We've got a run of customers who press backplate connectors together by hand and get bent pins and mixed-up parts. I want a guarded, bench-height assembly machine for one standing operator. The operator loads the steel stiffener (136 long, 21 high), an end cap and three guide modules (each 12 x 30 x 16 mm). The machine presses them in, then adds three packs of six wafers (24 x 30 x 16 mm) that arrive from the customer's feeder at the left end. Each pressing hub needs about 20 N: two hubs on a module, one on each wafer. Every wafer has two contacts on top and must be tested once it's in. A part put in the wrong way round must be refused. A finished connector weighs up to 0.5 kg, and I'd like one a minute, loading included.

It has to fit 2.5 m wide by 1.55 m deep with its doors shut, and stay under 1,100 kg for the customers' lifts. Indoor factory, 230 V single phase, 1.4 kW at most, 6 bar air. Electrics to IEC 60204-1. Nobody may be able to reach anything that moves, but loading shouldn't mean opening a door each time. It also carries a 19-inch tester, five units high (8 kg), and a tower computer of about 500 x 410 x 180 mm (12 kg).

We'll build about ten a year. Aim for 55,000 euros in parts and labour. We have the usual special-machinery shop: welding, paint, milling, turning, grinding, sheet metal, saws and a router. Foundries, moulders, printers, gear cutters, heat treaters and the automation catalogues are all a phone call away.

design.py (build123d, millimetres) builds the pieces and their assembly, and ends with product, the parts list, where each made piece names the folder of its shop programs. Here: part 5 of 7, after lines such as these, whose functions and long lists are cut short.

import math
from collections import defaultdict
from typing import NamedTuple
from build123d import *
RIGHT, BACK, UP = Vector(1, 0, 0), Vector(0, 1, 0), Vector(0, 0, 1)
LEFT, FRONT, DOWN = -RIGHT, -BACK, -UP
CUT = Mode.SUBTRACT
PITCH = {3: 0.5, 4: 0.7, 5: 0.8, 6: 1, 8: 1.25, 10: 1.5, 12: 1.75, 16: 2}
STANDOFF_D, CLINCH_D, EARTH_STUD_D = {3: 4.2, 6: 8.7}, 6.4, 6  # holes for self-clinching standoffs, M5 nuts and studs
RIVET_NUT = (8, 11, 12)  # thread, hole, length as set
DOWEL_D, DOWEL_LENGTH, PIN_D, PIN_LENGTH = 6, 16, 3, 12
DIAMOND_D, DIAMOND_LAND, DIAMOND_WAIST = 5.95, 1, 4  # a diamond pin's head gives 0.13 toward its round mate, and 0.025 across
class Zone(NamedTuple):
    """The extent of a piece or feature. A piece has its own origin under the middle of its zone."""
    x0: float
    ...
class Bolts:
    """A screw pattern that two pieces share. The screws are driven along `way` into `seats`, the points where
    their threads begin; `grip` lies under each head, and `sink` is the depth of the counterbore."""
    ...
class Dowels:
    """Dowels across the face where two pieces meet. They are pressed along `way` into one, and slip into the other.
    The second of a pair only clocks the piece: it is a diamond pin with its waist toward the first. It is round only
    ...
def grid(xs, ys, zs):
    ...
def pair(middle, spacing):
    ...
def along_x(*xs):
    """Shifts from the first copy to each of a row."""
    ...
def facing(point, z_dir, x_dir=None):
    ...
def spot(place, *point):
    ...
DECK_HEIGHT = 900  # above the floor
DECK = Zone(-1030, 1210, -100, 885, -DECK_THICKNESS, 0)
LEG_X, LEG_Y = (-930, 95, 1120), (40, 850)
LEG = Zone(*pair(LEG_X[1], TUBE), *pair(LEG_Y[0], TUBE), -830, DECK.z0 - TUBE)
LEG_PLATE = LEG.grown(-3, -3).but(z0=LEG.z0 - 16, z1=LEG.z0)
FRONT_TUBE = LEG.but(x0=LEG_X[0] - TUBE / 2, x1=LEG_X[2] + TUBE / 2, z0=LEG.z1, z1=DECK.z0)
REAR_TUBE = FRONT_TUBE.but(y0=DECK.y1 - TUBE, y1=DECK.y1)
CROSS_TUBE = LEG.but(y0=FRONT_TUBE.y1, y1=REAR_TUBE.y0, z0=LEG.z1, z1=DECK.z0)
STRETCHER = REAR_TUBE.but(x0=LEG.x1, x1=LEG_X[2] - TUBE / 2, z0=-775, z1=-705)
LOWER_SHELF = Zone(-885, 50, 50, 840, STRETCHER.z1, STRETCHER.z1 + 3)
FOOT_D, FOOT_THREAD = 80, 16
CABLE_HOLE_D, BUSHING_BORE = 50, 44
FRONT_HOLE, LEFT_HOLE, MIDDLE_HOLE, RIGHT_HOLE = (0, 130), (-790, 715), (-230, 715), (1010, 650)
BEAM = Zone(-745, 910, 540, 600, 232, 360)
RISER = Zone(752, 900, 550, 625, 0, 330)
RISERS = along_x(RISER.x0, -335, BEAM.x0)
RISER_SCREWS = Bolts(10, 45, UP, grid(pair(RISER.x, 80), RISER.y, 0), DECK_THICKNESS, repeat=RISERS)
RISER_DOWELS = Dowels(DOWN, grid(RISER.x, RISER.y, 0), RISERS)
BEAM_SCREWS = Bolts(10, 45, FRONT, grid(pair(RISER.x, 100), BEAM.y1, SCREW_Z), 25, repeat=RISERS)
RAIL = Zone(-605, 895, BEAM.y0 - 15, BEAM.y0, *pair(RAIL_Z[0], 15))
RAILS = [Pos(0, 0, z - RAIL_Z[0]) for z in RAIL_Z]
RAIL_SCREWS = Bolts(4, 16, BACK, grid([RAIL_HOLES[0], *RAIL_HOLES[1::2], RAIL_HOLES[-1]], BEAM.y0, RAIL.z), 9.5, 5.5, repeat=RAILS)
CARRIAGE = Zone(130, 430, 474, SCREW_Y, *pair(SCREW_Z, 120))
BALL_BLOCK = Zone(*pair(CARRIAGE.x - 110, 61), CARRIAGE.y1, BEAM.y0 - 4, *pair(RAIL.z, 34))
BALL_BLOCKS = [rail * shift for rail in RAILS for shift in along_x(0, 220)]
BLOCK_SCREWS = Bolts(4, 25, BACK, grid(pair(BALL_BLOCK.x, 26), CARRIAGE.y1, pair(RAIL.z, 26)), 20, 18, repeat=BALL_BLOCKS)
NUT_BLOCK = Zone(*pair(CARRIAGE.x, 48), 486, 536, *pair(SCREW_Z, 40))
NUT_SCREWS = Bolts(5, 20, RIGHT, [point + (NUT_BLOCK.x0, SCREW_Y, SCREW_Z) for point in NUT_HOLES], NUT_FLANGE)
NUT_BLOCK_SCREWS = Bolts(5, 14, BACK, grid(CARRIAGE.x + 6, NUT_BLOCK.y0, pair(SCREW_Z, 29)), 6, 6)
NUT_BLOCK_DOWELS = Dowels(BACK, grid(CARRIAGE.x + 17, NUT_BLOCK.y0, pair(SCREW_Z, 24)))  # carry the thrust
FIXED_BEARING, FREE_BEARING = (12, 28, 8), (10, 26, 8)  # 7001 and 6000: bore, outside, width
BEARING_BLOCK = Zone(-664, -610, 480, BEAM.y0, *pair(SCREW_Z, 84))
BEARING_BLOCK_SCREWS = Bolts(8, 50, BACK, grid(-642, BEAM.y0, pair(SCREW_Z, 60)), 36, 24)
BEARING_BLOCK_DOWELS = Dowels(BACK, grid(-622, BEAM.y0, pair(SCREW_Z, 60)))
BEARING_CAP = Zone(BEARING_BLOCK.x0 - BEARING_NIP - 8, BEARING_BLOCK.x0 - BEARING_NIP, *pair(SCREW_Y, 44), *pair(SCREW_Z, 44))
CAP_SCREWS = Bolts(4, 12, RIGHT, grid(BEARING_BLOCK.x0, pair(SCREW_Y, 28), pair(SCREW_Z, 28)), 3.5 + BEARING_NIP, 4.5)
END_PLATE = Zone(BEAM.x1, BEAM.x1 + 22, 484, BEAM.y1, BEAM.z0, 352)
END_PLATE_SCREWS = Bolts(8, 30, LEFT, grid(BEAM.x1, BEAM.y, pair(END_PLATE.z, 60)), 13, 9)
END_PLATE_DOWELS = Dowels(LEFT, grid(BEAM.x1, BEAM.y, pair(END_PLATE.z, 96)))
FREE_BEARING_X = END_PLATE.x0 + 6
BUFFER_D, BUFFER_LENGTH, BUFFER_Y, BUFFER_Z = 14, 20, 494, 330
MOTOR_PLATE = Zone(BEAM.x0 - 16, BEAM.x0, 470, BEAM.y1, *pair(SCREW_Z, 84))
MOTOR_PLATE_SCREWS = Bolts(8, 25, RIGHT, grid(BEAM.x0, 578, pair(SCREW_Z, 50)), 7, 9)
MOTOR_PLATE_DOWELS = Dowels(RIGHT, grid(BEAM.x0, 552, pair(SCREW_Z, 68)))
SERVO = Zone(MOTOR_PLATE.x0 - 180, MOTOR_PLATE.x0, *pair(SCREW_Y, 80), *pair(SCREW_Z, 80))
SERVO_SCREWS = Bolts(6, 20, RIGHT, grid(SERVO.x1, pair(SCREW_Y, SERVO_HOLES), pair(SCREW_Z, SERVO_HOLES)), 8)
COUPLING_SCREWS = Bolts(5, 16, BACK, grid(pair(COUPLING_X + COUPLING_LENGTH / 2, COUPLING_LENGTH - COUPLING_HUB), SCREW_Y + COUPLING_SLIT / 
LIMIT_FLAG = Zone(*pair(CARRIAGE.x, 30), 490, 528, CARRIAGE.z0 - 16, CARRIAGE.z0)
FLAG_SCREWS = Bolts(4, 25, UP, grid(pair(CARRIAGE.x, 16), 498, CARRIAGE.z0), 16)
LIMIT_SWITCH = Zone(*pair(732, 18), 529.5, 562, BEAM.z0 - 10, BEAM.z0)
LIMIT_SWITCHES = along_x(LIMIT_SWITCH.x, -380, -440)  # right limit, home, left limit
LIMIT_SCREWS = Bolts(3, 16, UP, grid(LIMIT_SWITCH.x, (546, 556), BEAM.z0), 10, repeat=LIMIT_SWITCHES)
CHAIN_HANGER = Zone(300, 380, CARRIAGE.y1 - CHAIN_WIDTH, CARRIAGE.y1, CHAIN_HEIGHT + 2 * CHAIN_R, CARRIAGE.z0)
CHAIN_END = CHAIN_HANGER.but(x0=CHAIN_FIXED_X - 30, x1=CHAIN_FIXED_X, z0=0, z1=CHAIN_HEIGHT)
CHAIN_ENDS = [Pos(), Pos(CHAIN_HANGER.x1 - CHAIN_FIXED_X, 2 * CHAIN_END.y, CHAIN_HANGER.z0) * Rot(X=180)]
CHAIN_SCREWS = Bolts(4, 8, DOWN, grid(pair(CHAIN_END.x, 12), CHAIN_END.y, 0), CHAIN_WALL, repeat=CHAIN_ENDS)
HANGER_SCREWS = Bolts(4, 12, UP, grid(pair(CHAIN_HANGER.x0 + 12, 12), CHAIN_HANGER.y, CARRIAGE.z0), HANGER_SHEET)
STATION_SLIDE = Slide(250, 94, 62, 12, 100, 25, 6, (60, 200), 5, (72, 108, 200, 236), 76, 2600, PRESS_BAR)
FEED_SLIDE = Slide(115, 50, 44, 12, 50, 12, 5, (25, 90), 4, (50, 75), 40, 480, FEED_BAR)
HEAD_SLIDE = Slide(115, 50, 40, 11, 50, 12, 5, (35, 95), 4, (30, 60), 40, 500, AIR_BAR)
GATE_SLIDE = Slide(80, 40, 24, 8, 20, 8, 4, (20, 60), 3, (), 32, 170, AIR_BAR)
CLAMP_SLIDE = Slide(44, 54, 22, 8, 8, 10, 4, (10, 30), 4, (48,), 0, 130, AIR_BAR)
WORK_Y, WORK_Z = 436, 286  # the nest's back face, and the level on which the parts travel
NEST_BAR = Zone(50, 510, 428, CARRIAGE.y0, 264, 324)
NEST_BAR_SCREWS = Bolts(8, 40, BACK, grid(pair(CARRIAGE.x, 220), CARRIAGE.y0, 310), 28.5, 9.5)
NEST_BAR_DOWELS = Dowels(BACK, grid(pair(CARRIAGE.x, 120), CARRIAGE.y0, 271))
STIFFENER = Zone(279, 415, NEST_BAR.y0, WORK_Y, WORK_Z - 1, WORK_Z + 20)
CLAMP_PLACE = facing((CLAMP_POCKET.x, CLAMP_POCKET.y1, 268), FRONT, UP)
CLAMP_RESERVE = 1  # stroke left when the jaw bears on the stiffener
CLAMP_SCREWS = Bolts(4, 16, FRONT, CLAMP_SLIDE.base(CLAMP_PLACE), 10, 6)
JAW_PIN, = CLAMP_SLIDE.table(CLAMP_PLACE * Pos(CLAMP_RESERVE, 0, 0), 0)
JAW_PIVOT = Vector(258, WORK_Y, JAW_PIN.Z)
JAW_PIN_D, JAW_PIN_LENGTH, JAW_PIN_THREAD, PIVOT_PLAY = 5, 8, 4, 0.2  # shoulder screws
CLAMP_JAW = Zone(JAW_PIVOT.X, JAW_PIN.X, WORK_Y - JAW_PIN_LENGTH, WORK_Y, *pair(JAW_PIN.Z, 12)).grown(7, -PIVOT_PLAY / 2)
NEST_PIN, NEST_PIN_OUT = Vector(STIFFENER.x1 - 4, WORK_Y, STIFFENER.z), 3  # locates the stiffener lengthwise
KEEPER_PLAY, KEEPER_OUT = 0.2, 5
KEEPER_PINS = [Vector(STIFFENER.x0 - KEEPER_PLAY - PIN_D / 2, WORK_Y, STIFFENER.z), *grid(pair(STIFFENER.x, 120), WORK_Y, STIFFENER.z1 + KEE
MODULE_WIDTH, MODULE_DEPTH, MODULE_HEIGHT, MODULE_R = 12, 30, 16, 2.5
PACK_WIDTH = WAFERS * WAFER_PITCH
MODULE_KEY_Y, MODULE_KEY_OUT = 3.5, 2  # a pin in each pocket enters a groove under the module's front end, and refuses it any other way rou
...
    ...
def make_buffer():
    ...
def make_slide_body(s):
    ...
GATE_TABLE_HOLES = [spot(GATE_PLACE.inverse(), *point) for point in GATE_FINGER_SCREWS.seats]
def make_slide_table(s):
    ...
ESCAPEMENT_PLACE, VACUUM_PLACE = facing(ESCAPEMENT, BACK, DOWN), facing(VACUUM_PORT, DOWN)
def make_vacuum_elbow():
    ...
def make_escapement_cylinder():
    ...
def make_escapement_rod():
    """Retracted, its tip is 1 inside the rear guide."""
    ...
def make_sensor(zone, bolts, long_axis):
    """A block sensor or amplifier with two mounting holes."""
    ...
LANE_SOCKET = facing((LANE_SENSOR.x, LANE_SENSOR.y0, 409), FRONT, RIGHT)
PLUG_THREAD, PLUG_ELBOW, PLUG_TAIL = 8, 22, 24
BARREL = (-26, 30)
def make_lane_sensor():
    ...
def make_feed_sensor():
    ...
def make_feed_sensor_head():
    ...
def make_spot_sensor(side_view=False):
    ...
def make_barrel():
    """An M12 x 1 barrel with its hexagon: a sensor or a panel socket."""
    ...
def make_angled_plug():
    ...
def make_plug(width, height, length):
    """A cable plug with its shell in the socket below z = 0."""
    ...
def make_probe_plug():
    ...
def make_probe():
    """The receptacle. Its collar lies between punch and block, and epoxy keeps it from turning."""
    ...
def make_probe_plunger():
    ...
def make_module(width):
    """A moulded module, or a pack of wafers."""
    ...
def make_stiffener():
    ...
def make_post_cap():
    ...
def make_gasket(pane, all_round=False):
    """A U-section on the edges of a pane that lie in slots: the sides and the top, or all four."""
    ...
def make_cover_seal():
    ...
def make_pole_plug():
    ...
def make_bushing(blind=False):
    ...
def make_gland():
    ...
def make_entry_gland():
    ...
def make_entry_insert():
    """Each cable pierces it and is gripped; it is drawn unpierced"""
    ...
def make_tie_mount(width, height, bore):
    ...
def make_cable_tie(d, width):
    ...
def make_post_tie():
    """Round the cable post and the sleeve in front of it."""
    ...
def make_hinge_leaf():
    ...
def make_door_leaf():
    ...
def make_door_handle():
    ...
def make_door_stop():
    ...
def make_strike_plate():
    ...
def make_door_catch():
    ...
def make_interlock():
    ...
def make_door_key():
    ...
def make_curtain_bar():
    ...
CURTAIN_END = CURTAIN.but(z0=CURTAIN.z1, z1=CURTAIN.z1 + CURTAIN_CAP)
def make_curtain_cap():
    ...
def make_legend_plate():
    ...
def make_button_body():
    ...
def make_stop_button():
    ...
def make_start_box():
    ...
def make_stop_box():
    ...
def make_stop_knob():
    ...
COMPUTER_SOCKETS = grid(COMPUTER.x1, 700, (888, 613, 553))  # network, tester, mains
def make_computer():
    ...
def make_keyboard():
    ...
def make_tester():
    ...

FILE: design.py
def make_test_adapter():
    a = TEST_ADAPTER
    with BuildPart() as part, Locations(a.home):
        rounded(a, "y", 2)
        block(a.but(x0=a.x0 + 2, x1=a.x, y0=a.y0 - 3, z0=a.z + 2, z1=a.z1 - 2))
        block(a.but(x0=a.x0 + 15, x1=a.x0 + 27, y0=a.y0 - 3, y1=a.y0 + 12, z0=a.z + 12, z1=a.z1 - 10), CUT)  # card socket
        hole(TEST_PLUG, BACK, 10, 8)
    return part.part


def make_message_display():
    with BuildPart() as part, Locations(DISPLAY.home):
        rounded(DISPLAY, "y", 5)
        rounded(DISPLAY_CASE, "y", 2)
        rounded(DISPLAY_WINDOW, "y", 3, CUT)
        threaded(DISPLAY_SCREWS)
    return part.part


def make_display_window():
    with BuildPart() as part, Locations(DISPLAY_WINDOW.home):
        rounded(DISPLAY_WINDOW, "y", 3)
    return part.part


def make_beacon_base():
    with BuildPart() as part:
        turned([(0, 0), (STEM_D / 2, 0), (STEM_D / 2, -18), (STEM_D / 2 + 8, -18), (STEM_D / 2 + 8, -2), (BEACON_D / 2, 0), (BEACON_D / 2, BEACON_BASE), (0, BEACON_BASE)])
        hole(BEACON_SET_SCREW, FRONT, 4, 9)
    return part.part


def make_beacon_lens():
    with BuildPart() as part:
        turned([(0, 0), (BEACON_D / 2, 0), (BEACON_D / 2, BEACON_LENS, 10), (0, BEACON_LENS)])
    return part.part


def make_valve_manifold():
    m = MANIFOLD
    with BuildPart() as part, Locations(m.home):
        block(m)
        for name, x in VALVE_X.items():
            plate = 20 * (name in REGULATED)
            bevelled(Zone(*pair(x, 18), m.y0, m.y1 + 20, m.z1, m.z1 + plate + 38), "x", 3)
            if plate:
                rod((x, m.y1 + 20, m.z1 + 12), BACK, 14, 24)  # the regulator's knob
        rod(grid([VALVE_X[name] for name in VALVES[1:]], m.y0, PORT_Z), FRONT, 10, m.y0 - PORT_Y)
        rod(MANIFOLD_INLET, UP, 16, 12)
        rod(grid(m.x1 - 20, pair(m.y, 42), m.z1), UP, 16, 30)  # exhaust silencers
        drilled(MANIFOLD_SCREWS)
    return part.part


def make_check_valve():
    with BuildPart() as part, Locations(CHECK_VALVE.home):
        bevelled(CHECK_VALVE, "y", 1)
        drilled(CHECK_VALVE_SCREWS)
    return part.part


def make_air_unit():
    a, x = AIR_UNIT, AIR_UNIT.x1 - 22
    with BuildPart() as part, Locations(a.home):
        rounded(a.but(y0=DECK.y1, y1=a.y0, z1=0), "y", 4)  # bracket
        rounded(a, "z", 5)
        rod((x, a.y, a.z0), DOWN, 38, 70)  # filter bowl
        rod((x, a.y, a.z1), UP, 30, 40)  # regulator knob
        rod((x, a.y1, a.z), BACK, 32, 14)  # gauge
        rod(AIR_OUT, RIGHT, 14, AIR_IN.X - AIR_OUT.X)
        block(DUMP_COILS)
        drilled(AIR_UNIT_SCREWS)
    return part.part


def make_air_receiver():
    r = RECEIVER
    with BuildPart() as part, Locations(r.home):
        with Locations(facing((r.x0, r.y, r.z), RIGHT)):
            half = [(0, -RECEIVER_BOSS), (14, -RECEIVER_BOSS), (14, 0), (r.size[1] / 2, 0, 14)]
            turned(half + [(u, r.size[0] - v, *radius) for u, v, *radius in half[::-1]])
        shaped(r.grown(0, 0, -18), "z", folded([(LEG.x0 + 6, r.y + 25), (LEG.x0 + 6, LEG.y1), (LEG.x1 - 8, LEG.y1)], RECEIVER_SCREWS.grip))
        drilled(RECEIVER_SCREWS)
    return part.part


def make_transformer():
    t = TRANSFORMER
    with BuildPart() as part, Locations(t.home):
        block(t.but(z1=t.z0 + TRANSFORMER_SCREWS.grip))
        block(t.grown(0, -40))
        rounded(t.grown(-36, 0, -30), "z", 18)
        drilled(TRANSFORMER_SCREWS)
    return part.part


def make_panel_device(zone, bolts, modules=1):
    """A device on the backplate: its case, two lugs, and a terminal block on each of its modules."""
    pitch = zone.size[0] / modules
    with BuildPart() as part, Locations(zone.home):
        bevelled(zone, "x", 3)
        block(Zone(*pair(zone.x, 20), zone.y0, zone.y0 + EAR_THICKNESS, zone.z0 - EAR, zone.z1 + EAR))
        for k in range(modules):
            block(Zone(*pair(zone.x0 + pitch * (k + 0.5), pitch / 2), zone.y1, zone.y1 + 8, zone.z0 + 12, zone.z1 - 12))
        drilled(bolts)
    return part.part


def make_switch_handle():
    with BuildPart() as part:
        rounded(Zone(-32, 32, -32, 32, 0, 8), "z", 5)
        rounded(Zone(-26, 26, -6, 6, 8, 30), "z", 5)
        rod((0, 0, 0), DOWN, 22, 14)
    return part.part


def make_switch_block():
    with BuildPart() as part:
        rounded(Zone(-25, 25, -30, 30, -70, -SHEET), "z", 3)
        hole((0, 0, 0), DOWN, 22, 16)
    return part.part


# ================================================================ Places of the copies
TOP = Pos(0, 0, DECK_HEIGHT)
LEGS = [Pos(x - LEG.x, y - LEG.y) for x in LEG_X for y in LEG_Y if (x, y) != (LEG.x, LEG.y)]
ALL_LEGS = [Pos(), *LEGS]
CROSS_TUBES = [Pos(x - LEG.x, 0, z - CROSS_TUBE.z) for z in (CROSS_TUBE.z, STRETCHER.z) for x in LEG_X]
STRETCHERS = [Pos(), *(Pos(LEG_X[0] - LEG_X[1], y - STRETCHER.y) for y in LEG_Y)]
ROLLER_AXES = [facing((x, 0, ROLLER_Z), FRONT, outward) for x, outward in zip(ROLLER_X, (RIGHT, LEFT))]  # z runs toward the front
SHAFT_BEARINGS = [axis * Pos(0, 0, -y) for axis in ROLLER_AXES for y in (SHAFT_END_Y, FRONT_SIDE.y1)]
FLANGE_PLACE = facing(FLANGE_BEARING, BACK)
FIXED_BEARINGS = [SCREW_AXIS * Pos(0, 0, SCREW_SHOULDER - k * FIXED_BEARING[2]) for k in (1, 2)]
BELT_RUN = Vector(ROLLER_X[0] - STEPPER_X, 0, ROLLER_Z - STEPPER_Z)
PULLEYS = [facing((x, PULLEY_Y, z), BACK) for x, z in ((STEPPER_X, STEPPER_Z), (ROLLER_X[0], ROLLER_Z))]
PULLEY_SET_SCREWS = [place * facing((d / 2 - SHAFT_FLAT + 8, 0, PULLEY_HUB / 2), RIGHT) for place, d in zip(PULLEYS, (STEPPER_SHAFT, SHAFT_D))]
SMALL_SET_SCREWS = [*PULLEY_SET_SCREWS, BEACON_PLACE * facing(BEACON_SET_SCREW, BACK), FLANGE_PLACE * facing((SHAFT_D / 2 - SHAFT_FLAT + 8, 0, FLANGE_SET_SCREW), RIGHT)]
ROLLERS = [axis * Pos(0, 0, ROLLER_GAP - REAR_SIDE.y0) for axis in ROLLER_AXES]
ROLLER_SET_SCREW = facing((ROLLER_BORE / 2 - SHAFT_FLAT + 20, 0, ROLLER_WIDTH / 2), RIGHT)
BUFFERS = [facing((BEARING_BLOCK.x1, BUFFER_Y, BUFFER_Z), RIGHT), facing((END_PLATE.x0, BUFFER_Y, BUFFER_Z), LEFT)]
POCKETS = [Pos(CAP_NEST.x, 0), *(shift * Pos(MODULE_NEST.x, 0) for shift in GUIDE_STATIONS)]

PINS = [facing(NEST_PIN + FRONT * NEST_PIN_OUT, BACK), *(facing(point + FRONT * PIN_LENGTH / 2, BACK) for point in DOG_PINS),
        *(facing(point + FRONT * KEEPER_OUT, BACK) for point in KEEPER_PINS),
        *(pocket * facing((0, MODULE_Y + MODULE_KEY_Y, WORK_Z + MODULE_KEY_OUT), DOWN) for pocket in POCKETS)]
SPOT_SENSORS = [shift * Pos(QUEUE_SENSOR) for shift in QUEUE_SENSORS] + [facing(CAP_SENSOR, LEFT), facing(PICK_UP_EYE, BACK)]
FIBRE_TIPS = [facing(CAP_EYE, DOWN), *(shift * facing(NEST_EYE, DOWN) for shift in GUIDE_STATIONS), facing(KEY_EYE, LEFT)]
PANEL_SOCKETS = [facing(point, LEFT) for point in BULKHEAD_SOCKETS]
ANGLED_PLUGS = [LANE_SOCKET, facing(SHUTTLE_SENSOR + FRONT * (BARREL[1] - PLUG_THREAD), FRONT, DOWN),
                *(facing(point + LEFT * (BARREL[0] + PLUG_THREAD), RIGHT, FRONT) for point in BULKHEAD_SOCKETS)]
# Screws that go into slot nuts, with the way that their slot runs
SLOTTED = {WING_SCREWS: RIGHT, TRAY_SCREWS: BACK, **dict.fromkeys((
    HINGE_POST_SCREWS, CATCH_SCREWS, INTERLOCK_SCREWS, EAR_POST_SCREWS, CURTAIN_POST_SCREWS, STAND_PANE_SCREWS, WING_BLOCK_SCREWS, BACK_PANE_SCREWS,
    HINGE_DOOR_SCREWS, HANDLE_SCREWS, STRIKE_SCREWS, DOOR_KEY_SCREWS), UP)}
SLOT_NUTS = [(bolts, shift * facing(point, bolts.way, along)) for bolts, along in SLOTTED.items() for shift in bolts.repeat for point in bolts.seats]
POST_CAPS = [*(Pos(post + UP * TESTER_POST_HEIGHT) for post in TESTER_POSTS), Pos(REAR_POST_X, GUARD_REAR, GUARD_HEIGHT),
             Pos(GUARD_LEFT, GUARD_REAR, GUARD_HEIGHT), facing((STUB_END_X, SIDE_POST_Y, TOP_RAIL_Z), RIGHT)]
BUSHINGS = [*(Pos(*point) for point in (FRONT_HOLE, LEFT_HOLE, MIDDLE_HOLE, RIGHT_HOLE)), facing((POLE.x, POLE.y, DECK.z0), DOWN),
            facing(JUNCTION_ENTRY, BACK), Pos(POLE.x, POLE.y, DISPLAY_BOX.z0 + SHEET)]
ENTRIES = [*(facing(point + FRONT * SHEET, FRONT) for point in CABINET_ENTRIES), facing(HOOD_ENTRY, BACK)]
ENTRY_NUTS = [*(facing(point, BACK) for point in CABINET_ENTRIES), facing(HOOD_ENTRY + FRONT * THIN_SHEET, FRONT)]
CLINCHED = [*((bolts, SHEET) for bolts in (DISPLAY_LID_SCREWS, STEM_SCREWS, JUNCTION_LID_SCREWS, CABINET_COVER_SCREWS, COVER_LIP_SCREWS)),
            (HATCH_SCREWS, THIN_SHEET), (HOOD_SCREWS, LOWER_SHELF.size[2]), (TRANSFORMER_SCREWS, LOWER_SHELF.size[2])]
CLINCH_NUTS = [place * Pos(0, 0, sheet) for bolts, sheet in CLINCHED for place in seats_of(bolts, False)]
EARTH_POINTS = [facing(BACKPLATE_EARTH, BACK), facing(CABINET_EARTH, BACK), facing(COVER_EARTH, FRONT), facing(HOOD_EARTH, LEFT, FRONT), facing(DECK_EARTH, DOWN)]
EARTH_STUDS = [place * Pos(0, 0, -sheet) for place, sheet in zip(EARTH_POINTS, (BACKPLATE.size[1], SHEET, THIN_SHEET, THIN_SHEET))]
GLANDS = [facing(MAINS_GLAND, RIGHT), facing(CONSOLE_GLAND, DOWN)]


def copies(piece, place, shifts):
    return [TOP * shift * place * piece for shift in shifts]


def screws(head, d, length):
    piece = make_screw(head, d, length)
    return [TOP * place * piece for bolts in Bolts.patterns[f"{head} screw M{d}x{length}"] for place in bolts.places]


def rail_from(bolts):
    return facing(bolts.seats[0], bolts.way)


if __name__ == "__main__":
    assembly = Compound(children=[
        TOP * DECK.place * make_deck(),  # Deck-1
        *copies(make_leg(), LEG.place, LEGS),  # Leg
        TOP * LEG.place * make_middle_leg(),  # Middle leg-1
        *copies(make_leg_plate(), LEG_PLATE.place, ALL_LEGS),  # Leg plate
        *copies(make_levelling_foot(), Pos(LEG.x, LEG.y, -DECK_HEIGHT), ALL_LEGS),  # Levelling foot
        *copies(make_nut(FOOT_THREAD, 24, 14.8), facing(LEG_PLATE.place.position, DOWN), ALL_LEGS),  # Nut M16
        TOP * FRONT_TUBE.place * make_front_tube(),  # Front tube-1
        TOP * REAR_TUBE.place * make_rear_tube(),  # Rear tube-1
        *copies(make_cross_tube(), CROSS_TUBE.place, CROSS_TUBES),  # Cross tube
        *copies(make_stretcher(), STRETCHER.place, STRETCHERS),  # Stretcher
        TOP * LOWER_SHELF.place * make_lower_shelf(),  # Lower shelf-1

        *copies(make_riser(), RISER.place, RISERS),  # Riser
        TOP * BEAM.place * make_beam(),  # Beam-1
        *copies(make_guide_rail(), RAIL.place, RAILS),  # Guide rail
        *copies(make_ball_block(), BALL_BLOCK.place, BALL_BLOCKS),  # Ball block
        TOP * SCREW_AXIS * make_ball_screw(),  # Ball screw-1
        TOP * NUT_BLOCK.place * make_ball_nut(),  # Ball nut-1
        TOP * NUT_BLOCK.place * make_nut_block(),  # Nut block-1
        TOP * BEARING_BLOCK.place * make_bearing_block(),  # Bearing block-1
        *copies(make_inner_ring(*FIXED_BEARING), Pos(), FIXED_BEARINGS),  # Fixed bearing inner
        *copies(make_outer_ring(*FIXED_BEARING), Pos(), FIXED_BEARINGS),  # Fixed bearing outer
        TOP * BEARING_CAP.place * make_bearing_cap(),  # Bearing cap-1
        TOP * SCREW_AXIS * Pos(0, 0, BEARING_CAP.x0) * make_bearing_spacer(),  # Bearing spacer-1
        TOP * SCREW_AXIS * Pos(0, 0, BEARING_CAP.x0 - LOCK_NUT_WIDTH) * make_lock_nut(),  # Lock nut-1
        TOP * END_PLATE.place * make_end_plate(),  # End plate-1
        TOP * SCREW_AXIS * Pos(0, 0, FREE_BEARING_X) * make_inner_ring(*FREE_BEARING),  # Free bearing inner-1
        TOP * SCREW_AXIS * Pos(0, 0, FREE_BEARING_X) * make_outer_ring(*FREE_BEARING),  # Free bearing outer-1
        TOP * SCREW_AXIS * Pos(0, 0, CLIP_X) * make_circlip(),  # Circlip-1
        TOP * COUPLING_PLACE * make_coupling(),  # Coupling-1
        TOP * MOTOR_PLATE.place * make_motor_plate(),  # Motor plate-1
        TOP * SERVO.place * make_servo_motor(),  # Servo motor-1
        TOP * SERVO_PLACE * make_servo_rotor(),  # Servo rotor-1
        *copies(make_buffer(), Pos(), BUFFERS),  # Buffer
        TOP * CARRIAGE.place * make_carriage(),  # Carriage-1
        TOP * LIMIT_FLAG.place * make_limit_flag(),  # Limit flag-1
        TOP * CHAIN_HANGER.place * make_chain_hanger(),  # Chain hanger-1
        *copies(make_chain_end(), CHAIN_END.place, CHAIN_ENDS),  # Chain end
        *copies(make_sensor(LIMIT_SWITCH, LIMIT_SCREWS, "z"), LIMIT_SWITCH.place, LIMIT_SWITCHES),  # Axis sensor
        TOP * NEST_BAR.place * make_nest_bar(),  # Nest bar-1
        TOP * CLAMP_PLACE * make_slide_body(CLAMP_SLIDE),  # Clamp cylinder-1
        TOP * CLAMP_PLACE * Pos(CLAMP_RESERVE, 0, 0) * make_slide_table(CLAMP_SLIDE),  # Clamp table-1
        TOP * CLAMP_JAW.place * make_clamp_jaw(),  # Clamp jaw-1
        *copies(make_shoulder_screw(JAW_PIN_D, JAW_PIN_LENGTH, JAW_PIN_THREAD), Pos(), [facing(point, FRONT) for point in (JAW_PIVOT, JAW_PIN)]),  # Jaw pin
        TOP * STIFFENER.place * make_stiffener(),  # Stiffener-1
        TOP * LANE_COVER.place * make_lane_cover(),  # Lane cover-1
        *copies(make_sensor_finger(), FINGER.place, GUIDE_STATIONS),  # Sensor finger
        *copies(make_finger_post(), FINGER_POST.place, GUIDE_STATIONS),  # Finger post
        *copies(make_spot_sensor(), Pos(), SPOT_SENSORS),  # Spot sensor
        *copies(make_spot_sensor(side_view=True), facing(FINGER_SENSOR, FRONT), GUIDE_STATIONS),  # Finger sensor
        *copies(make_spot_sensor(), Pos(), FIBRE_TIPS),  # Fibre tip
        TOP * SENSOR_BRACKET.place * make_sensor_bracket(),  # Sensor bracket-1
        TOP * LANE_SENSOR.place * make_lane_sensor(),  # Lane sensor-1
        TOP * MOTOR_COVER.place * make_motor_cover(),  # Motor cover-1
        TOP * LEAD_BLOCK.place * make_lead_block(),  # Lead block-1

        TOP * STATION_PLATE.place * make_station_plate(),  # Station plate-1
        *copies(make_slide_stand(), STAND.place, STATIONS),  # Slide stand
        *copies(make_slide_body(STATION_SLIDE), Pos(), SLIDE_PLACES),  # Slide cylinder
        *copies(make_slide_table(STATION_SLIDE), Pos(), SLIDE_PLACES),  # Slide table
        TOP * SHUTTLE_PLACE * make_slide_body(STATION_SLIDE),  # Shuttle cylinder-1
        TOP * SHUTTLE_PLACE * make_slide_table(STATION_SLIDE),  # Shuttle table-1
        *copies(make_sensor_block(), SENSOR_BLOCK.place, STATIONS),  # Sensor block
        *copies(make_sensor(PART_SENSOR, PART_SENSOR_SCREWS, "y"), PART_SENSOR.place, STATIONS),  # Part sensor
        TOP * CAP_PLATE.place * make_cap_plate(),  # Cap plate-1
        TOP * CAP_NEST.place * make_cap_nest(),  # Cap nest-1
        TOP * Pos(CAP_NEST.x, MODULE_Y, WORK_Z) * make_module(MODULE_WIDTH),  # Connector end cap-1
        TOP * TOOL_POST.place * make_key_post(),  # Key post-1
        *copies(make_tool_post(), TOOL_POST.place, GUIDE_STATIONS[1:]),  # Tool post
        *copies(make_tool_arm(), TOOL_ARM.place, GUIDE_STATIONS),  # Tool arm
        *copies(make_module_nest(), MODULE_NEST.place, GUIDE_STATIONS),  # Module nest
        *copies(make_ball_plunger(), PLUNGER_PLACE, POCKETS),  # Ball plunger
        *copies(make_plunger_ball(), PLUNGER_PLACE, POCKETS),  # Plunger ball
        *copies(make_module(MODULE_WIDTH), Pos(MODULE_NEST.x, MODULE_Y, WORK_Z), GUIDE_STATIONS),  # Guide module
        TOP * KEY_PLATE.place * make_key_plate(),  # Key plate-1
        TOP * KEY_BLOCK.place * make_key_block(),  # Key block-1
        TOP * KEY_STRIP.place * make_key_strip(),  # Key strip-1
        TOP * FIBRE_AMPLIFIER.place * make_sensor(FIBRE_AMPLIFIER, AMPLIFIER_SCREWS, "z"),  # Fibre amplifier-1
        TOP * CABLE_POST.place * Pos(0, 0, CABLE_POST_FOOT.z1) * make_cable_post(),  # Cable post-1
        TOP * CABLE_POST_FOOT.place * make_cable_post_foot(),  # Cable post foot-1

        TOP * FRONT_SIDE.place * make_conveyor_front(),  # Conveyor front-1
        TOP * REAR_SIDE.place * make_conveyor_rear(),  # Conveyor rear-1
        TOP * BELT_BED.place * make_belt_bed(),  # Belt bed-1
        *copies(make_dead_plate(), DEAD_PLATE.place, DEAD_PLATES),  # Dead plate
        TOP * FRONT_GUIDE.place * make_front_guide(),  # Front guide-1
        TOP * REAR_GUIDE.place * make_rear_guide(),  # Rear guide-1
        TOP * INFEED_KEY.place * make_infeed_key(),  # Infeed key-1
        *copies(make_hold_down(), HOLD_DOWN.place, HOLD_DOWNS),  # Hold down
        TOP * ESCAPEMENT_PLACE * make_escapement_cylinder(),  # Escapement cylinder-1
        TOP * ESCAPEMENT_PLACE * make_escapement_rod(),  # Escapement rod-1
        *copies(make_conveyor_leg(), CONVEYOR_LEG.place, CONVEYOR_LEGS),  # Conveyor leg
        *copies(make_roller(), Pos(), ROLLERS),  # Roller
        *copies(make_set_screw(6, 20), ROLLER_SET_SCREW, ROLLERS),  # Set screw M6x20
        TOP * ROLLER_AXES[0] * Pos(0, 0, -SHAFT_END_Y) * make_drive_shaft(),  # Drive shaft-1
        TOP * ROLLER_AXES[1] * Pos(0, 0, -SHAFT_END_Y) * make_idler_shaft(),  # Idler shaft-1
        *copies(make_inner_ring(*SHAFT_BEARING), Pos(), SHAFT_BEARINGS),  # Shaft bearing inner
        *copies(make_outer_ring(*SHAFT_BEARING), Pos(), SHAFT_BEARINGS),  # Shaft bearing outer
        TOP * ROLLER_AXES[0] * Pos(0, 0, -BELT_BED.y) * Rot(Z=180) * make_belt(ROLLER_X[0] - ROLLER_X[1], ROLLER_D, ROLLER_D, BELT_THICKNESS, 88),  # Conveyor belt-1
        *copies(make_queue_post(), QUEUE_POST.place, QUEUE_SENSORS),  # Queue post
        *copies(make_queue_hood(), QUEUE_HOOD.place, QUEUE_SENSORS),  # Queue hood
        TOP * DRIVE_PLATE.place * make_drive_plate(),  # Drive plate-1
        TOP * FLANGE_PLACE * make_flange_bearing(),  # Flange bearing-1
        TOP * FLANGE_PLACE * make_flange_insert(),  # Flange bearing insert-1
        TOP * DRIVE_FOOT.place * make_drive_foot(),  # Drive foot-1
        TOP * STEPPER_PLATE.place * make_stepper_plate(),  # Stepper plate-1
        TOP * STEPPER.place * make_stepper_motor(),  # Stepper motor-1
        TOP * STEPPER_PLACE * make_stepper_rotor(),  # Stepper rotor-1
        TOP * PULLEYS[0] * make_pulley(SMALL_PULLEY_D, STEPPER_SHAFT),  # Small pulley-1
        TOP * PULLEYS[1] * make_pulley(LARGE_PULLEY_D, SHAFT_D),  # Large pulley-1
        *copies(make_set_screw(4, 8), Pos(), SMALL_SET_SCREWS),  # Set screw M4x8
        TOP * facing((STEPPER_X, PULLEY_Y - PULLEY_WIDTH / 2, STEPPER_Z), FRONT, BELT_RUN) * make_belt(BELT_RUN.length, SMALL_PULLEY_D, LARGE_PULLEY_D, 2, 9),  # Toothed belt-1
        TOP * BELT_GUARD.place * make_belt_guard(),  # Belt guard-1
        TOP * Pos(WAFER_X, MODULE_Y, WORK_Z) * make_module(PACK_WIDTH),  # Wafer pack-1

        TOP * FEED_BRACKET.place * make_feed_bracket(),  # Feed bracket-1
        TOP * FEED_PLACE * make_slide_body(FEED_SLIDE),  # Feed cylinder-1
        TOP * FEED_PLACE * make_slide_table(FEED_SLIDE),  # Feed table-1
        TOP * FEED_PLATE.place * make_feed_plate(),  # Feed plate-1
        TOP * FEED_ARM.place * make_feed_arm(),  # Feed arm-1
        TOP * DOG_BAR.place * make_dog_bar(),  # Dog bar-1
        TOP * DOG_PLATE.place * make_dog_plate(),  # Dog plate-1
        *copies(make_feed_dog(), Pos(0, 0, PIVOT_PLAY / 2 - PIVOT_LENGTH), [facing(pivot, FRONT) for pivot in DOG_PIVOTS]),  # Feed dog
        *copies(make_shoulder_screw(PIVOT_D, PIVOT_LENGTH, PIVOT_THREAD), Pos(), [facing(pivot, BACK) for pivot in DOG_PIVOTS]),  # Shoulder screw
        TOP * FEED_SENSOR.place * make_feed_sensor(),  # Feed sensor-1
        TOP * FEED_SENSOR.place * make_feed_sensor_head(),  # Feed sensor head-1
        TOP * SHUTTLE_RISER.place * make_shuttle_riser(),  # Shuttle riser-1
        TOP * SHUTTLE_PLATE.place * make_shuttle_plate(),  # Shuttle plate-1
        TOP * SHUTTLE_POST.place * make_shuttle_post(),  # Shuttle post-1
        TOP * SHUTTLE_NEST.place * make_shuttle_nest(),  # Shuttle nest-1

        TOP * VACUUM_PLACE * make_vacuum_elbow(),  # Vacuum elbow-1
        TOP * facing(SHUTTLE_SENSOR, FRONT) * make_barrel(),  # Shuttle sensor-1
        TOP * GATE_UPRIGHT.place * make_gate_upright(),  # Gate upright-1
        TOP * GATE_ARM.place * make_gate_arm(),  # Gate arm-1
        TOP * GATE_PLACE * make_slide_body(GATE_SLIDE),  # Gate cylinder-1
        TOP * GATE_PLACE * make_slide_table(GATE_SLIDE),  # Gate table-1
        TOP * GATE_FINGER.place * make_gate_finger(),  # Gate finger-1
        TOP * HEAD_BRACKET.place * make_head_bracket(),  # Head bracket-1
        TOP * HEAD_ARM.place * make_head_arm(),  # Head arm-1
        TOP * HEAD_PLACE * make_slide_body(HEAD_SLIDE),  # Head cylinder-1
        TOP * HEAD_PLACE * make_slide_table(HEAD_SLIDE),  # Head table-1
        TOP * HEAD_PLATE.place * make_head_plate(),  # Head plate-1
        TOP * PROBE_BLOCK.place * make_probe_block(),  # Probe block-1
        TOP * SEATING_PUNCH.place * make_seating_punch(),  # Seating punch-1
        TOP * PROBE_PLUG.place * make_probe_plug(),  # Probe plug-1
        *copies(make_probe(), Pos(), map(Pos, PROBES)),  # Test probe
        *copies(make_probe_plunger(), Pos(), map(Pos, PROBES)),  # Probe plunger

        *copies(make_front_post(), Pos(), [Pos(*point) for point in DECK_POSTS[:2]]),  # Front post
        TOP * Pos(*DECK_POSTS[2]) * make_side_post(),  # Side post-1
        TOP * Pos(*DECK_POSTS[3]) * make_corner_post(),  # Corner post-1
        *copies(make_footed_post(), Pos(0, 0, POST_FOOT.z1), FOOT_PLACES[:3]),  # Footed post
        TOP * FOOT_PLACES[3] * Pos(0, 0, POST_FOOT.z1) * make_keyboard_post(),  # Keyboard post-1
        *copies(make_post_foot(), POST_FOOT.place, FOOT_PLACES),  # Post foot
        *copies(make_pane_block(), PANE_BLOCK.place, PANE_BLOCKS),  # Pane block
        *copies(make_front_rail(), rail_from(FRONT_RAIL_LEFT), FRONT_RAILS),  # Front rail
        TOP * rail_from(LEFT_RAIL_FRONT) * make_left_rail(),  # Left rail-1
        TOP * rail_from(STUB_RAIL_END) * make_stub_rail(),  # Stub rail-1
        TOP * rail_from(CROSS_RAIL_FRONT) * make_cross_rail(),  # Cross rail-1
        TOP * rail_from(REAR_RAIL_LEFT) * make_rear_rail(),  # Rear rail-1
        TOP * rail_from(RIGHT_RAIL_FRONT) * make_right_rail(),  # Right rail-1
        *copies(make_post_cap(), Pos(), POST_CAPS),  # Post cap
        TOP * FRONT_PANE.place * make_front_pane(),  # Front pane-1
        TOP * REAR_PANE.place * make_rear_pane(),  # Rear pane-1
        TOP * RIGHT_PANE.place * make_right_pane(),  # Right pane-1
        TOP * LEFT_PANE.place * make_left_pane(),  # Left pane-1
        TOP * CORNER_PANE.place * make_corner_pane(),  # Corner pane-1
        TOP * FRONT_PANE.place * make_gasket(FRONT_PANE),  # Front gasket-1
        TOP * REAR_PANE.place * make_gasket(REAR_PANE),  # Rear gasket-1
        TOP * RIGHT_PANE.place * make_gasket(RIGHT_PANE),  # Right gasket-1
        TOP * LEFT_PANE.place * make_gasket(LEFT_PANE),  # Left gasket-1
        TOP * CORNER_PANE.place * make_gasket(CORNER_PANE),  # Corner gasket-1
        TOP * BACK_PANE.place * make_back_pane(),  # Back pane-1
        *copies(make_ring(*PANE_WASHER), Pos(0, 0, -PANE_WASHER[2]), BACK_PANE_SCREWS.places),  # Pane washer
        TOP * WING_PANE.place * make_wing_pane(),  # Wing pane-1
        TOP * WING_BLOCK.place * make_wing_block(),  # Wing block-1
        TOP * STAND_PANE.place * make_stand_pane(),  # Stand pane-1
        TOP * DOOR_OPEN * DOOR.place * make_door(),  # Door-1
        TOP * DOOR_OPEN * DOOR.place * make_gasket(DOOR, all_round=True),  # Door gasket-1
        *copies(make_door_stile(), Pos(), [DOOR_OPEN * Pos(x, DOOR_Y, DOOR_FOOT) for x in DOOR_STILE_X]),  # Door stile
        *copies(make_door_rail(), rail_from(DOOR_RAIL_LEFT), DOOR_RAILS),  # Door rail
        TOP * DOOR_OPEN * DOOR_HANDLE.place * make_door_handle(),  # Door handle-1
        *copies(make_door_stop(), Pos(), [DOOR_OPEN * facing(point, FRONT) for point in DOOR_STOPS]),  # Door stop
        TOP * DOOR_OPEN * STRIKE_PLATE.place * make_strike_plate(),  # Strike plate-1
        TOP * DOOR_CATCH.place * make_door_catch(),  # Door catch-1
        *copies(make_hinge_leaf(), HINGE_LEAF.place, HINGES),  # Hinge leaf
        *copies(make_door_leaf(), DOOR_LEAF.place, DOOR_LEAVES),  # Door leaf
        TOP * INTERLOCK.place * make_interlock(),  # Interlock-1
        TOP * DOOR_OPEN * DOOR_KEY.place * make_door_key(),  # Door key-1
        *copies(make_curtain_bar(), CURTAIN.place, CURTAINS),  # Curtain bar
        *copies(make_curtain_cap(), CURTAIN_END.place, CURTAIN_ENDS),  # Curtain cap
        *copies(make_curtain_bracket(), CURTAIN_BRACKET.place, CURTAIN_BRACKETS),  # Curtain bracket
        TOP * DECK_STRIP.place * make_deck_strip(),  # Deck strip-1
        TOP * SIGN.place * make_sign(),  # Sign-1
        TOP * SIDE_SIGN.place * make_side_sign(),  # Side sign-1
        *copies(make_nut(4, 7, 3.2), Pos(), seats_of(SIGN_SCREWS, False)),  # Nut M4
        *copies(make_station_label(), Pos(), STATION_LABELS),  # Station label
        *copies(make_small_label(), Pos(), SMALL_LABELS),  # Small label
        TOP * COMPUTER_LABEL.place * make_computer_label(),  # Computer label-1

        *copies(make_stand_post(), Pos(), [Pos(post) for post in STAND_POSTS]),  # Stand post
        TOP * COMPUTER_SHELF.place * make_computer_shelf(),  # Computer shelf-1
        TOP * COMPUTER.place * make_computer(),  # Computer-1
        *copies(make_plug(16, 22, 36), Pos(), [facing(point, RIGHT) for point in COMPUTER_SOCKETS]),  # Computer plug
        TOP * rail_from(KEYBOARD_ARM_SCREWS) * make_keyboard_arm(),  # Keyboard arm-1
        TOP * KEYBOARD_TRAY.place * make_keyboard_tray(),  # Keyboard tray-1
        TOP * KEYBOARD.place * make_keyboard(),  # Keyboard-1
        *copies(make_tester_post(), Pos(), [Pos(post) for post in TESTER_POSTS]),  # Tester post
        TOP * TESTER.place * make_tester(),  # Tester-1
        *copies(make_test_adapter(), TEST_ADAPTER.place, TEST_ADAPTERS),  # Test adapter
        *copies(make_plug(20, 44, 22), facing(TEST_PLUG, FRONT), TEST_ADAPTERS),  # Test plug
        TOP * facing((DATA_PLUG.x1, DATA_PLUG.y, DATA_PLUG.z), LEFT) * make_plug(*DATA_PLUG.size[1:], DATA_PLUG.size[0]),  # Data plug-1
        TOP * LEFT_EAR.place * make_left_ear(),  # Left ear-1
        TOP * RIGHT_EAR.place * make_right_ear(),  # Right ear-1
        TOP * POLE.place * make_pole(),  # Pole-1
        TOP * POLE_STRIP.place * make_pole_strip(),  # Pole strip-1
        TOP * facing(POLE_PLUG, LEFT) * make_pole_plug(),  # Pole plug-1
        TOP * POLE_BLOCK.place * make_pole_block(),  # Pole block-1
        TOP * POLE_FOOT.place * make_pole_foot(),  # Pole foot-1
        TOP * POLE_HEAD.place * make_pole_head(),  # Pole head-1
        TOP * DISPLAY_BOX.place * make_display_box(),  # Display box-1
        *copies(make_nut(6, 10, 5.2), Pos(), [*seats_of(DISPLAY_BOX_SCREWS, False), *(place * Pos(0, 0, LUG_THICKNESS) for place in EARTH_POINTS[:4])]),  # Nut M6
        TOP * DISPLAY_LID.place * make_display_lid(),  # Display lid-1
        TOP * DISPLAY.place * make_message_display(),  # Message display-1
        TOP * DISPLAY_WINDOW.place * make_display_window(),  # Display window-1
        TOP * STEM_PLACE * make_beacon_stem(),  # Beacon stem-1
        TOP * BEACON_PLACE * make_beacon_base(),  # Beacon base-1
        TOP * BEACON_PLACE * Pos(0, 0, BEACON_BASE) * make_beacon_lens(),  # Beacon lens-1

        TOP * CONSOLE.place * make_console_body(),  # Console body-1
        *copies(make_console_side(), CONSOLE_SIDE.place, along_x(CONSOLE.x0, CONSOLE.x1 - SHEET)),  # Console side
        *copies(make_console_lug(), CONSOLE_LUG.place, [CONSOLE_TOP * Pos(0, y) for y in LUG_Y]),  # Console lug
        TOP * CONSOLE_BAR.place * make_console_bar(),  # Console bar-1
        TOP * CONSOLE.place * make_console_cover(),  # Console cover-1
        TOP * BUTTON_PLACE * make_legend_plate(),  # Legend plate-1
        TOP * BUTTON_PLACE * make_button_body(),  # Button body-1
        TOP * BUTTON_PLACE * make_stop_button(),  # Stop button-1
        TOP * BUTTON_PLACE * Pos(0, 0, -SHEET - 6) * make_nut(30, 36, 6),  # Button nut-1
        TOP * START_BOX.place * make_start_box(),  # Start box-1
        *copies(make_stop_box(), STOP_BOX.place, STOP_BOXES),  # Stop box
        *copies(make_stop_knob(), STOP_KNOB, STOP_BOXES),  # Stop knob
        TOP * BULKHEAD.place * make_bulkhead(),  # Bulkhead-1
        *copies(make_barrel(), Pos(), PANEL_SOCKETS),  # Panel socket
        *copies(make_nut(12, 18, 6), Pos(0, 0, -BULKHEAD_SHEET - 6), PANEL_SOCKETS),  # Socket nut
        *copies(make_angled_plug(), Pos(), ANGLED_PLUGS),  # Angled plug
        TOP * JUNCTION_BOX.place * make_junction_box(),  # Junction box-1
        TOP * JUNCTION_LID.place * make_junction_lid(),  # Junction lid-1
        TOP * BOARD_PLACE * make_sensor_board(),  # Sensor board-1
        *copies(make_ring(3, STANDOFF_D[3], BOARD_STANDOFF), facing((0, 0, BOARD_STANDOFF), DOWN), seats_of(BOARD_SCREWS, False)),  # Standoff M3
        TOP * RECEIVER.place * make_air_receiver(),  # Air receiver-1
        TOP * AIR_UNIT.place * make_air_unit(),  # Air unit-1
        TOP * MANIFOLD.place * make_valve_manifold(),  # Valve manifold-1
        *copies(make_check_valve(), CHECK_VALVE.place, CHECK_VALVES),  # Check valve
        TOP * TRANSFORMER.place * make_transformer(),  # Transformer-1
        TOP * HOOD.place * make_transformer_hood(),  # Transformer hood-1
        *copies(make_hood_end(), HOOD_END.place, [Pos(), Pos(0, HOOD.size[1] - THIN_SHEET)]),  # Hood end
        TOP * HOOD_HATCH.place * make_hood_hatch(),  # Hood hatch-1
        TOP * SCRAP_BIN.place * make_scrap_bin(),  # Scrap bin-1
        TOP * CABINET.place * make_cabinet(),  # Cabinet-1
        TOP * CABINET_COVER.place * make_cabinet_cover(),  # Cabinet cover-1
        TOP * COVER_SEAL.place * make_cover_seal(),  # Cover seal-1
        TOP * BACKPLATE.place * make_backplate(),  # Backplate-1
        *copies(make_earth_stud(), Pos(), EARTH_STUDS),  # Earth stud
        *copies(make_earth_lug(), Pos(), EARTH_POINTS),  # Earth lug
        *copies(make_ring(6, STANDOFF_D[6], 12), facing((0, 0, 12), DOWN), seats_of(BACKPLATE_SCREWS, False)),  # Standoff M6
        TOP * SERVO_DRIVE.place * make_panel_device(SERVO_DRIVE, SERVO_DRIVE_SCREWS, 3),  # Servo drive-1
        TOP * STEPPER_DRIVE.place * make_panel_device(STEPPER_DRIVE, STEPPER_DRIVE_SCREWS),  # Stepper drive-1
        *copies(make_panel_device(SAFETY_RELAY, SAFETY_RELAY_SCREWS, 3), Pos(), [SAFETY_RELAY.place, CURTAIN_RELAY.place]),  # Safety relay
        TOP * CONTROLLER.place * make_panel_device(CONTROLLER, CONTROLLER_SCREWS, 9),  # Controller-1
        *copies(make_panel_device(CONTACTOR, CONTACTOR_SCREWS), Pos(), [CONTACTOR.place, SECOND_CONTACTOR.place]),  # Contactor
        TOP * SUPPLY.place * make_panel_device(SUPPLY, SUPPLY_SCREWS),  # Power supply-1
        TOP * TERMINALS.place * make_panel_device(TERMINALS, TERMINAL_SCREWS, 17),  # Terminal strip-1
        TOP * BREAKER.place * make_panel_device(BREAKER, BREAKER_SCREWS),  # Breaker-1
        TOP * BRANCH_BREAKER.place * make_panel_device(BRANCH_BREAKER, BRANCH_BREAKER_SCREWS),  # Branch breaker-1
        TOP * FUSE_BLOCK.place * make_panel_device(FUSE_BLOCK, FUSE_BLOCK_SCREWS, 4),  # Fuse block-1
        TOP * facing(MAIN_SWITCH, RIGHT) * make_switch_handle(),  # Main switch handle-1
        TOP * facing(MAIN_SWITCH, RIGHT) * make_switch_block(),  # Main switch-1
        *copies(make_gland(), Pos(), GLANDS),  # Gland
        *copies(make_nut(16, 24, 8), Pos(0, 0, -SHEET - 8), GLANDS),  # Gland nut
        *copies(make_entry_gland(), Pos(), ENTRIES),  # Entry gland
        *copies(make_entry_insert(), Pos(), ENTRIES),  # Entry grommet
        *copies(make_nut(CABLE_HOLE_D, 60, 7), Pos(), ENTRY_NUTS),  # Entry nut
        *copies(make_bushing(), Pos(), BUSHINGS),  # Grommet
        TOP * facing((HOOD_ENTRY.X, HOOD.y0, HOOD_ENTRY.Z), FRONT) * make_bushing(blind=True),  # Blind grommet-1
        *copies(make_tie_mount(20, BUNDLE_Z, 15.5), Pos(), TIE_MOUNTS),  # Tie mount
        *copies(make_tie_mount(12, SMALL_TIE_Z, 4), Pos(), SMALL_TIE_MOUNTS),  # Small tie mount
        *copies(make_cable_tie(20, 4.8), Pos(), TEST_TIES),  # Bundle tie
        *copies(make_cable_tie(8, 4.8), Pos(), map(Pos, INTERLOCK_TIES)),  # Cable tie
        *copies(make_post_tie(), Pos(), map(Pos, SLEEVE_TIES)),  # Post tie
        *copies(make_cable_tie(3, 3.6), Pos(), map(Pos, LEAD_TIES)),  # Lead tie

        *copies(make_dowel(DOWEL_D, DOWEL_LENGTH), Pos(0, 0, -DOWEL_LENGTH / 2), Dowels.pins["Dowel"]),  # Dowel

        *copies(make_diamond_pin(), Pos(0, 0, -DOWEL_LENGTH / 2), Dowels.pins["Diamond pin"]),  # Diamond pin
        *copies(make_dowel(PIN_D, PIN_LENGTH), Pos(), PINS),  # Pin
        *copies(make_slot_nut(), Pos(), [place for _, place in SLOT_NUTS]),  # Slot nut
        *copies(make_clinch_nut(), Pos(), CLINCH_NUTS),  # Clinch nut
        *copies(make_ring(*RIVET_NUT), Pos(), seats_of(CABINET_SCREWS, False)),  # Rivet nut
        *screws("Cap", 3, 6),  # Cap screw M3x6
        *screws("Cap", 3, 10),  # Cap screw M3x10
        *screws("Cap", 3, 14),  # Cap screw M3x14
        *screws("Cap", 3, 16),  # Cap screw M3x16
        *screws("Cap", 3, 20),  # Cap screw M3x20
        *screws("Cap", 3, 25),  # Cap screw M3x25
        *screws("Cap", 4, 8),  # Cap screw M4x8
        *screws("Cap", 4, 10),  # Cap screw M4x10
        *screws("Cap", 4, 12),  # Cap screw M4x12
        *screws("Cap", 4, 14),  # Cap screw M4x14
        *screws("Cap", 4, 16),  # Cap screw M4x16
        *screws("Cap", 4, 18),  # Cap screw M4x18
        *screws("Cap", 4, 25),  # Cap screw M4x25
        *screws("Cap", 4, 55),  # Cap screw M4x55
        *screws("Cap", 5, 10),  # Cap screw M5x10
        *screws("Cap", 5, 12),  # Cap screw M5x12
        *screws("Cap", 5, 14),  # Cap screw M5x14
        *screws("Cap", 5, 16),  # Cap screw M5x16
        *screws("Cap", 5, 20),  # Cap screw M5x20
        *screws("Cap", 5, 25),  # Cap screw M5x25
        *screws("Cap", 5, 35),  # Cap screw M5x35
        *screws("Cap", 5, 45),  # Cap screw M5x45
        *screws("Cap", 6, 12),  # Cap screw M6x12
        *screws("Cap", 6, 16),  # Cap screw M6x16
        *screws("Cap", 6, 20),  # Cap screw M6x20
        *screws("Cap", 6, 25),  # Cap screw M6x25
        *screws("Cap", 6, 35),  # Cap screw M6x35
        *screws("Cap", 6, 60),  # Cap screw M6x60
        *screws("Cap", 8, 16),  # Cap screw M8x16
        *screws("Cap", 8, 25),  # Cap screw M8x25
        *screws("Cap", 8, 30),  # Cap screw M8x30
        *screws("Cap", 8, 35),  # Cap screw M8x35
        *screws("Cap", 8, 40),  # Cap screw M8x40
        *screws("Cap", 8, 45),  # Cap screw M8x45
        *screws("Cap", 8, 50),  # Cap screw M8x50
        *screws("Cap", 8, 55),  # Cap screw M8x55
        *screws("Cap", 10, 35),  # Cap screw M10x35
        *screws("Cap", 10, 45),  # Cap screw M10x45
        *screws("Button", 4, 10),  # Button screw M4x10
        *screws("Button", 4, 16),  # Button screw M4x16
        *screws("Button", 5, 8),  # Button screw M5x8
        *screws("Button", 5, 12),  # Button screw M5x12
        *screws("Button", 5, 14),  # Button screw M5x14
        *screws("Button", 8, 20),  # Button screw M8x20
        *screws("Button", 8, 30),  # Button screw M8x30
        *screws("Button", 8, 55),  # Button screw M8x55
    ])

    # ------------------------------------------------------------ Pieces
    BLUE, BLACK, SLATE = "#86afc6 paint", "#1d1b1e paint", "#33353c paint"
    DARK, GREY, YELLOW, RED, WHITE = "black plastic", "#a9abb0 plastic", "#f2dc1e plastic", "#c0222a plastic", "white plastic"
    STEEL, SHEET_STEEL, ALUMINIUM = "mild steel S235", "steel DC01", "aluminium 6061-T6"
    ANODISED, ANODISED_GREY, BRIGHT = "#1d1b1e anodised aluminium", "#383a42 anodised aluminium", "aluminium"
    made = [
        (STEEL, "#4a4547 steel", "Deck"),
        (STEEL, BLUE, "Leg, Middle leg, Leg plate, Front tube, Rear tube, Cross tube, Stretcher, Lower shelf, Pole, Pole strip, Pole block, Pole foot, Pole head, Console lug, Console bar"),
        (STEEL, "blackened steel", "Limit flag, Chain hanger, Clamp jaw, Gate finger, Left ear, Right ear, Curtain bracket, Bulkhead, Stepper plate"),
        (SHEET_STEEL, BLUE, "Display box, Display lid, Console body, Console side, Console cover, Junction box, Junction lid"),
        (SHEET_STEEL, "#1f2a33 paint", "Cabinet"),
        ("aluminium 5052-H32", "#1f2a33 paint", "Cabinet cover, Scrap bin"),
        (SHEET_STEEL, "#a8a7a6 paint", "Transformer hood, Hood end, Hood hatch"),
        (SHEET_STEEL, SLATE, "Belt guard, Deck strip"),
        ("aluminium 5052-H32", BRIGHT, "Backplate"),
        ("stainless steel 304", "stainless steel", "Lane cover"),
        ("stainless steel 303", "stainless steel", "Drive shaft, Idler shaft, Bearing spacer"),
        ("alloy steel 42CrMo4", "steel", "Cap nest, Module nest, Shuttle nest"),
        (ALUMINIUM, ANODISED, "Riser, Beam, Bearing cap, End plate, Motor plate, Nut block, Carriage, Nest bar, Sensor finger, Sensor bracket, "
                              "Motor cover, Station plate, Slide stand, Cable post foot, Conveyor leg, Drive plate, Drive foot, Feed plate, Feed arm, "
                              "Dog bar, Dog plate, Queue post, Hold down, Shuttle riser, Shuttle plate, Gate upright, Gate arm, Post foot, Pane block, Keyboard tray"),
        (ALUMINIUM, ANODISED_GREY, "Bearing block, Finger post, Tool post, Key post, Tool arm, Key plate, Key block, Key strip, Cap plate, "
                                   "Queue hood, Shuttle post, Head bracket, Head arm, Head plate"),
        (ALUMINIUM, BRIGHT, "Sensor block, Conveyor front, Conveyor rear, Belt bed, Dead plate, Roller, Feed bracket, Lead block, Computer shelf, Beacon stem, Wing block"),
        ("aluminium 6063-T6", BRIGHT, "Front post, Corner post, Footed post, Side post, Front rail, Left rail, Cross rail, Stub rail, Rear rail, "
                                      "Right rail, Door stile, Door rail, Stand post, Keyboard arm, Keyboard post, Tester post, Cable post"),
        ("aluminium 5052-H32", "#e6b810 paint", "Sign"),
        ("aluminium 5052-H32", "#6b5a54 paint", "Side sign"),
        ("acetal (POM)", WHITE, "Front guide, Rear guide, Infeed key"),
        ("acetal (POM)", DARK, "Feed dog"),
        ("acrylic", WHITE, "Station label, Small label, Computer label"),
        ("phenolic laminate", "#a98548 plastic", "Probe block, Seating punch"),
        ("PC", "clear", "Front pane, Rear pane, Right pane, Left pane, Corner pane, Back pane, Wing pane, Stand pane, Door"),
        ("FR4", "green plastic", "Sensor board"),
    ]
    pieces = {name: {"folder": name.lower().replace(" ", "_"), "material": material, "finish": finish}
              for material, finish, names in made for name in names.split(", ")}

    def thread(d, start, way, length, male=False, pitch=None):
        return {"male": male, "d": d, "pitch": pitch or PITCH[d], "from": Vector(start), "to": Vector(start) + way * length}

    def threads_of(zone, *patterns):
        return [thread(bolts.d, spot(zone.home, *point), bolts.way, thread_depth(bolts)) for bolts in patterns for point in bolts.seats]

    def buy(name, bought, finish, grams=None, material=None, **more):
        pieces[name] = {"bought": bought, "finish": finish, **({"grams": grams} if grams else {}), **({"material": material} if material else {}), **more}

    pieces["Shuttle post"]["threads"] = [thread(12, spot(SHUTTLE_POST.home, *SHUTTLE_SENSOR), BACK, SHUTTLE_POST.size[1], pitch=1)]
    pieces["Conveyor leg"]["threads"] = [thread(ESCAPEMENT_THREAD, spot(CONVEYOR_LEG.home, *ESCAPEMENT), FRONT, CONVEYOR_LEG.size[1], pitch=1)]
    for name, (first, *_) in Bolts.patterns.items():
        cap = first.head == "Cap"
        buy(name, f"ISO{4762 if cap else 7380} M{first.d}x{first.length}", "steel" if cap else "zinc steel")
    for name, standard in {"Set screw M6x20": "ISO4026 M6x20", "Set screw M4x8": "ISO4026 M4x8", "Nut M4": "ISO4032 M4", "Nut M6": "ISO4032 M6",
                           "Nut M16": "ISO4032 M16", "Socket nut": "ISO4035 M12x1", "Gland nut": "ISO4035 M16x1.5", "Dowel": "ISO2338 6x16", "Pin": "ISO2338 3x12",
                           "Standoff M3": "STANDOFF M3x10", "Standoff M6": "STANDOFF M6x12", "Clinch nut": "CLINCH M5", "Earth stud": "STUD M6x20",
                           "Free bearing inner": "BEARING 6000", "Free bearing outer": "BEARING 6000",
                           "Shaft bearing inner": "BEARING 6902", "Shaft bearing outer": "BEARING 6902"}.items():
        buy(name, standard, "steel")
    buy("Diamond pin", f"hardened diamond locating pin {DOWEL_D} x {DOWEL_LENGTH}, shank ground to r6, head {DIAMOND_D}", "steel", material="tool steel O1")
    buy("Gland", "GLAND M16", DARK)
    buy("Door stop", "FOOT 10x3", "black rubber")
    for name, s in {"Slide": STATION_SLIDE, "Shuttle": STATION_SLIDE, "Feed": FEED_SLIDE, "Head": HEAD_SLIDE, "Gate": GATE_SLIDE, "Clamp": CLAMP_SLIDE}.items():
        unit = f"pneumatic slide table cylinder, twin bore {s.bore}, stroke {s.stroke}, with two 24 V end switches"
        on_table = [thread(s.table_d, point, DOWN, 2.25 * s.table_d) for point in s.table(Pos(), *range(len(s.table_holes)))]
        finish = BLACK if name == "Shuttle" else BRIGHT
        buy(f"{name} cylinder", unit, finish, round(0.6 * s.grams), threads=[thread(s.base_d, point, UP, 2.5 * s.base_d) for point in s.base(Pos())])
        buy(f"{name} table", unit, finish, round(0.4 * s.grams), threads=on_table or [thread(s.table_d, point, LEFT, 2.25 * s.table_d) for point in GATE_TABLE_HOLES])
    GUIDE, BALL_SCREW = "profile rail linear guide, size 15, with two ball blocks", "ball screw 16 x 20 with flanged nut"
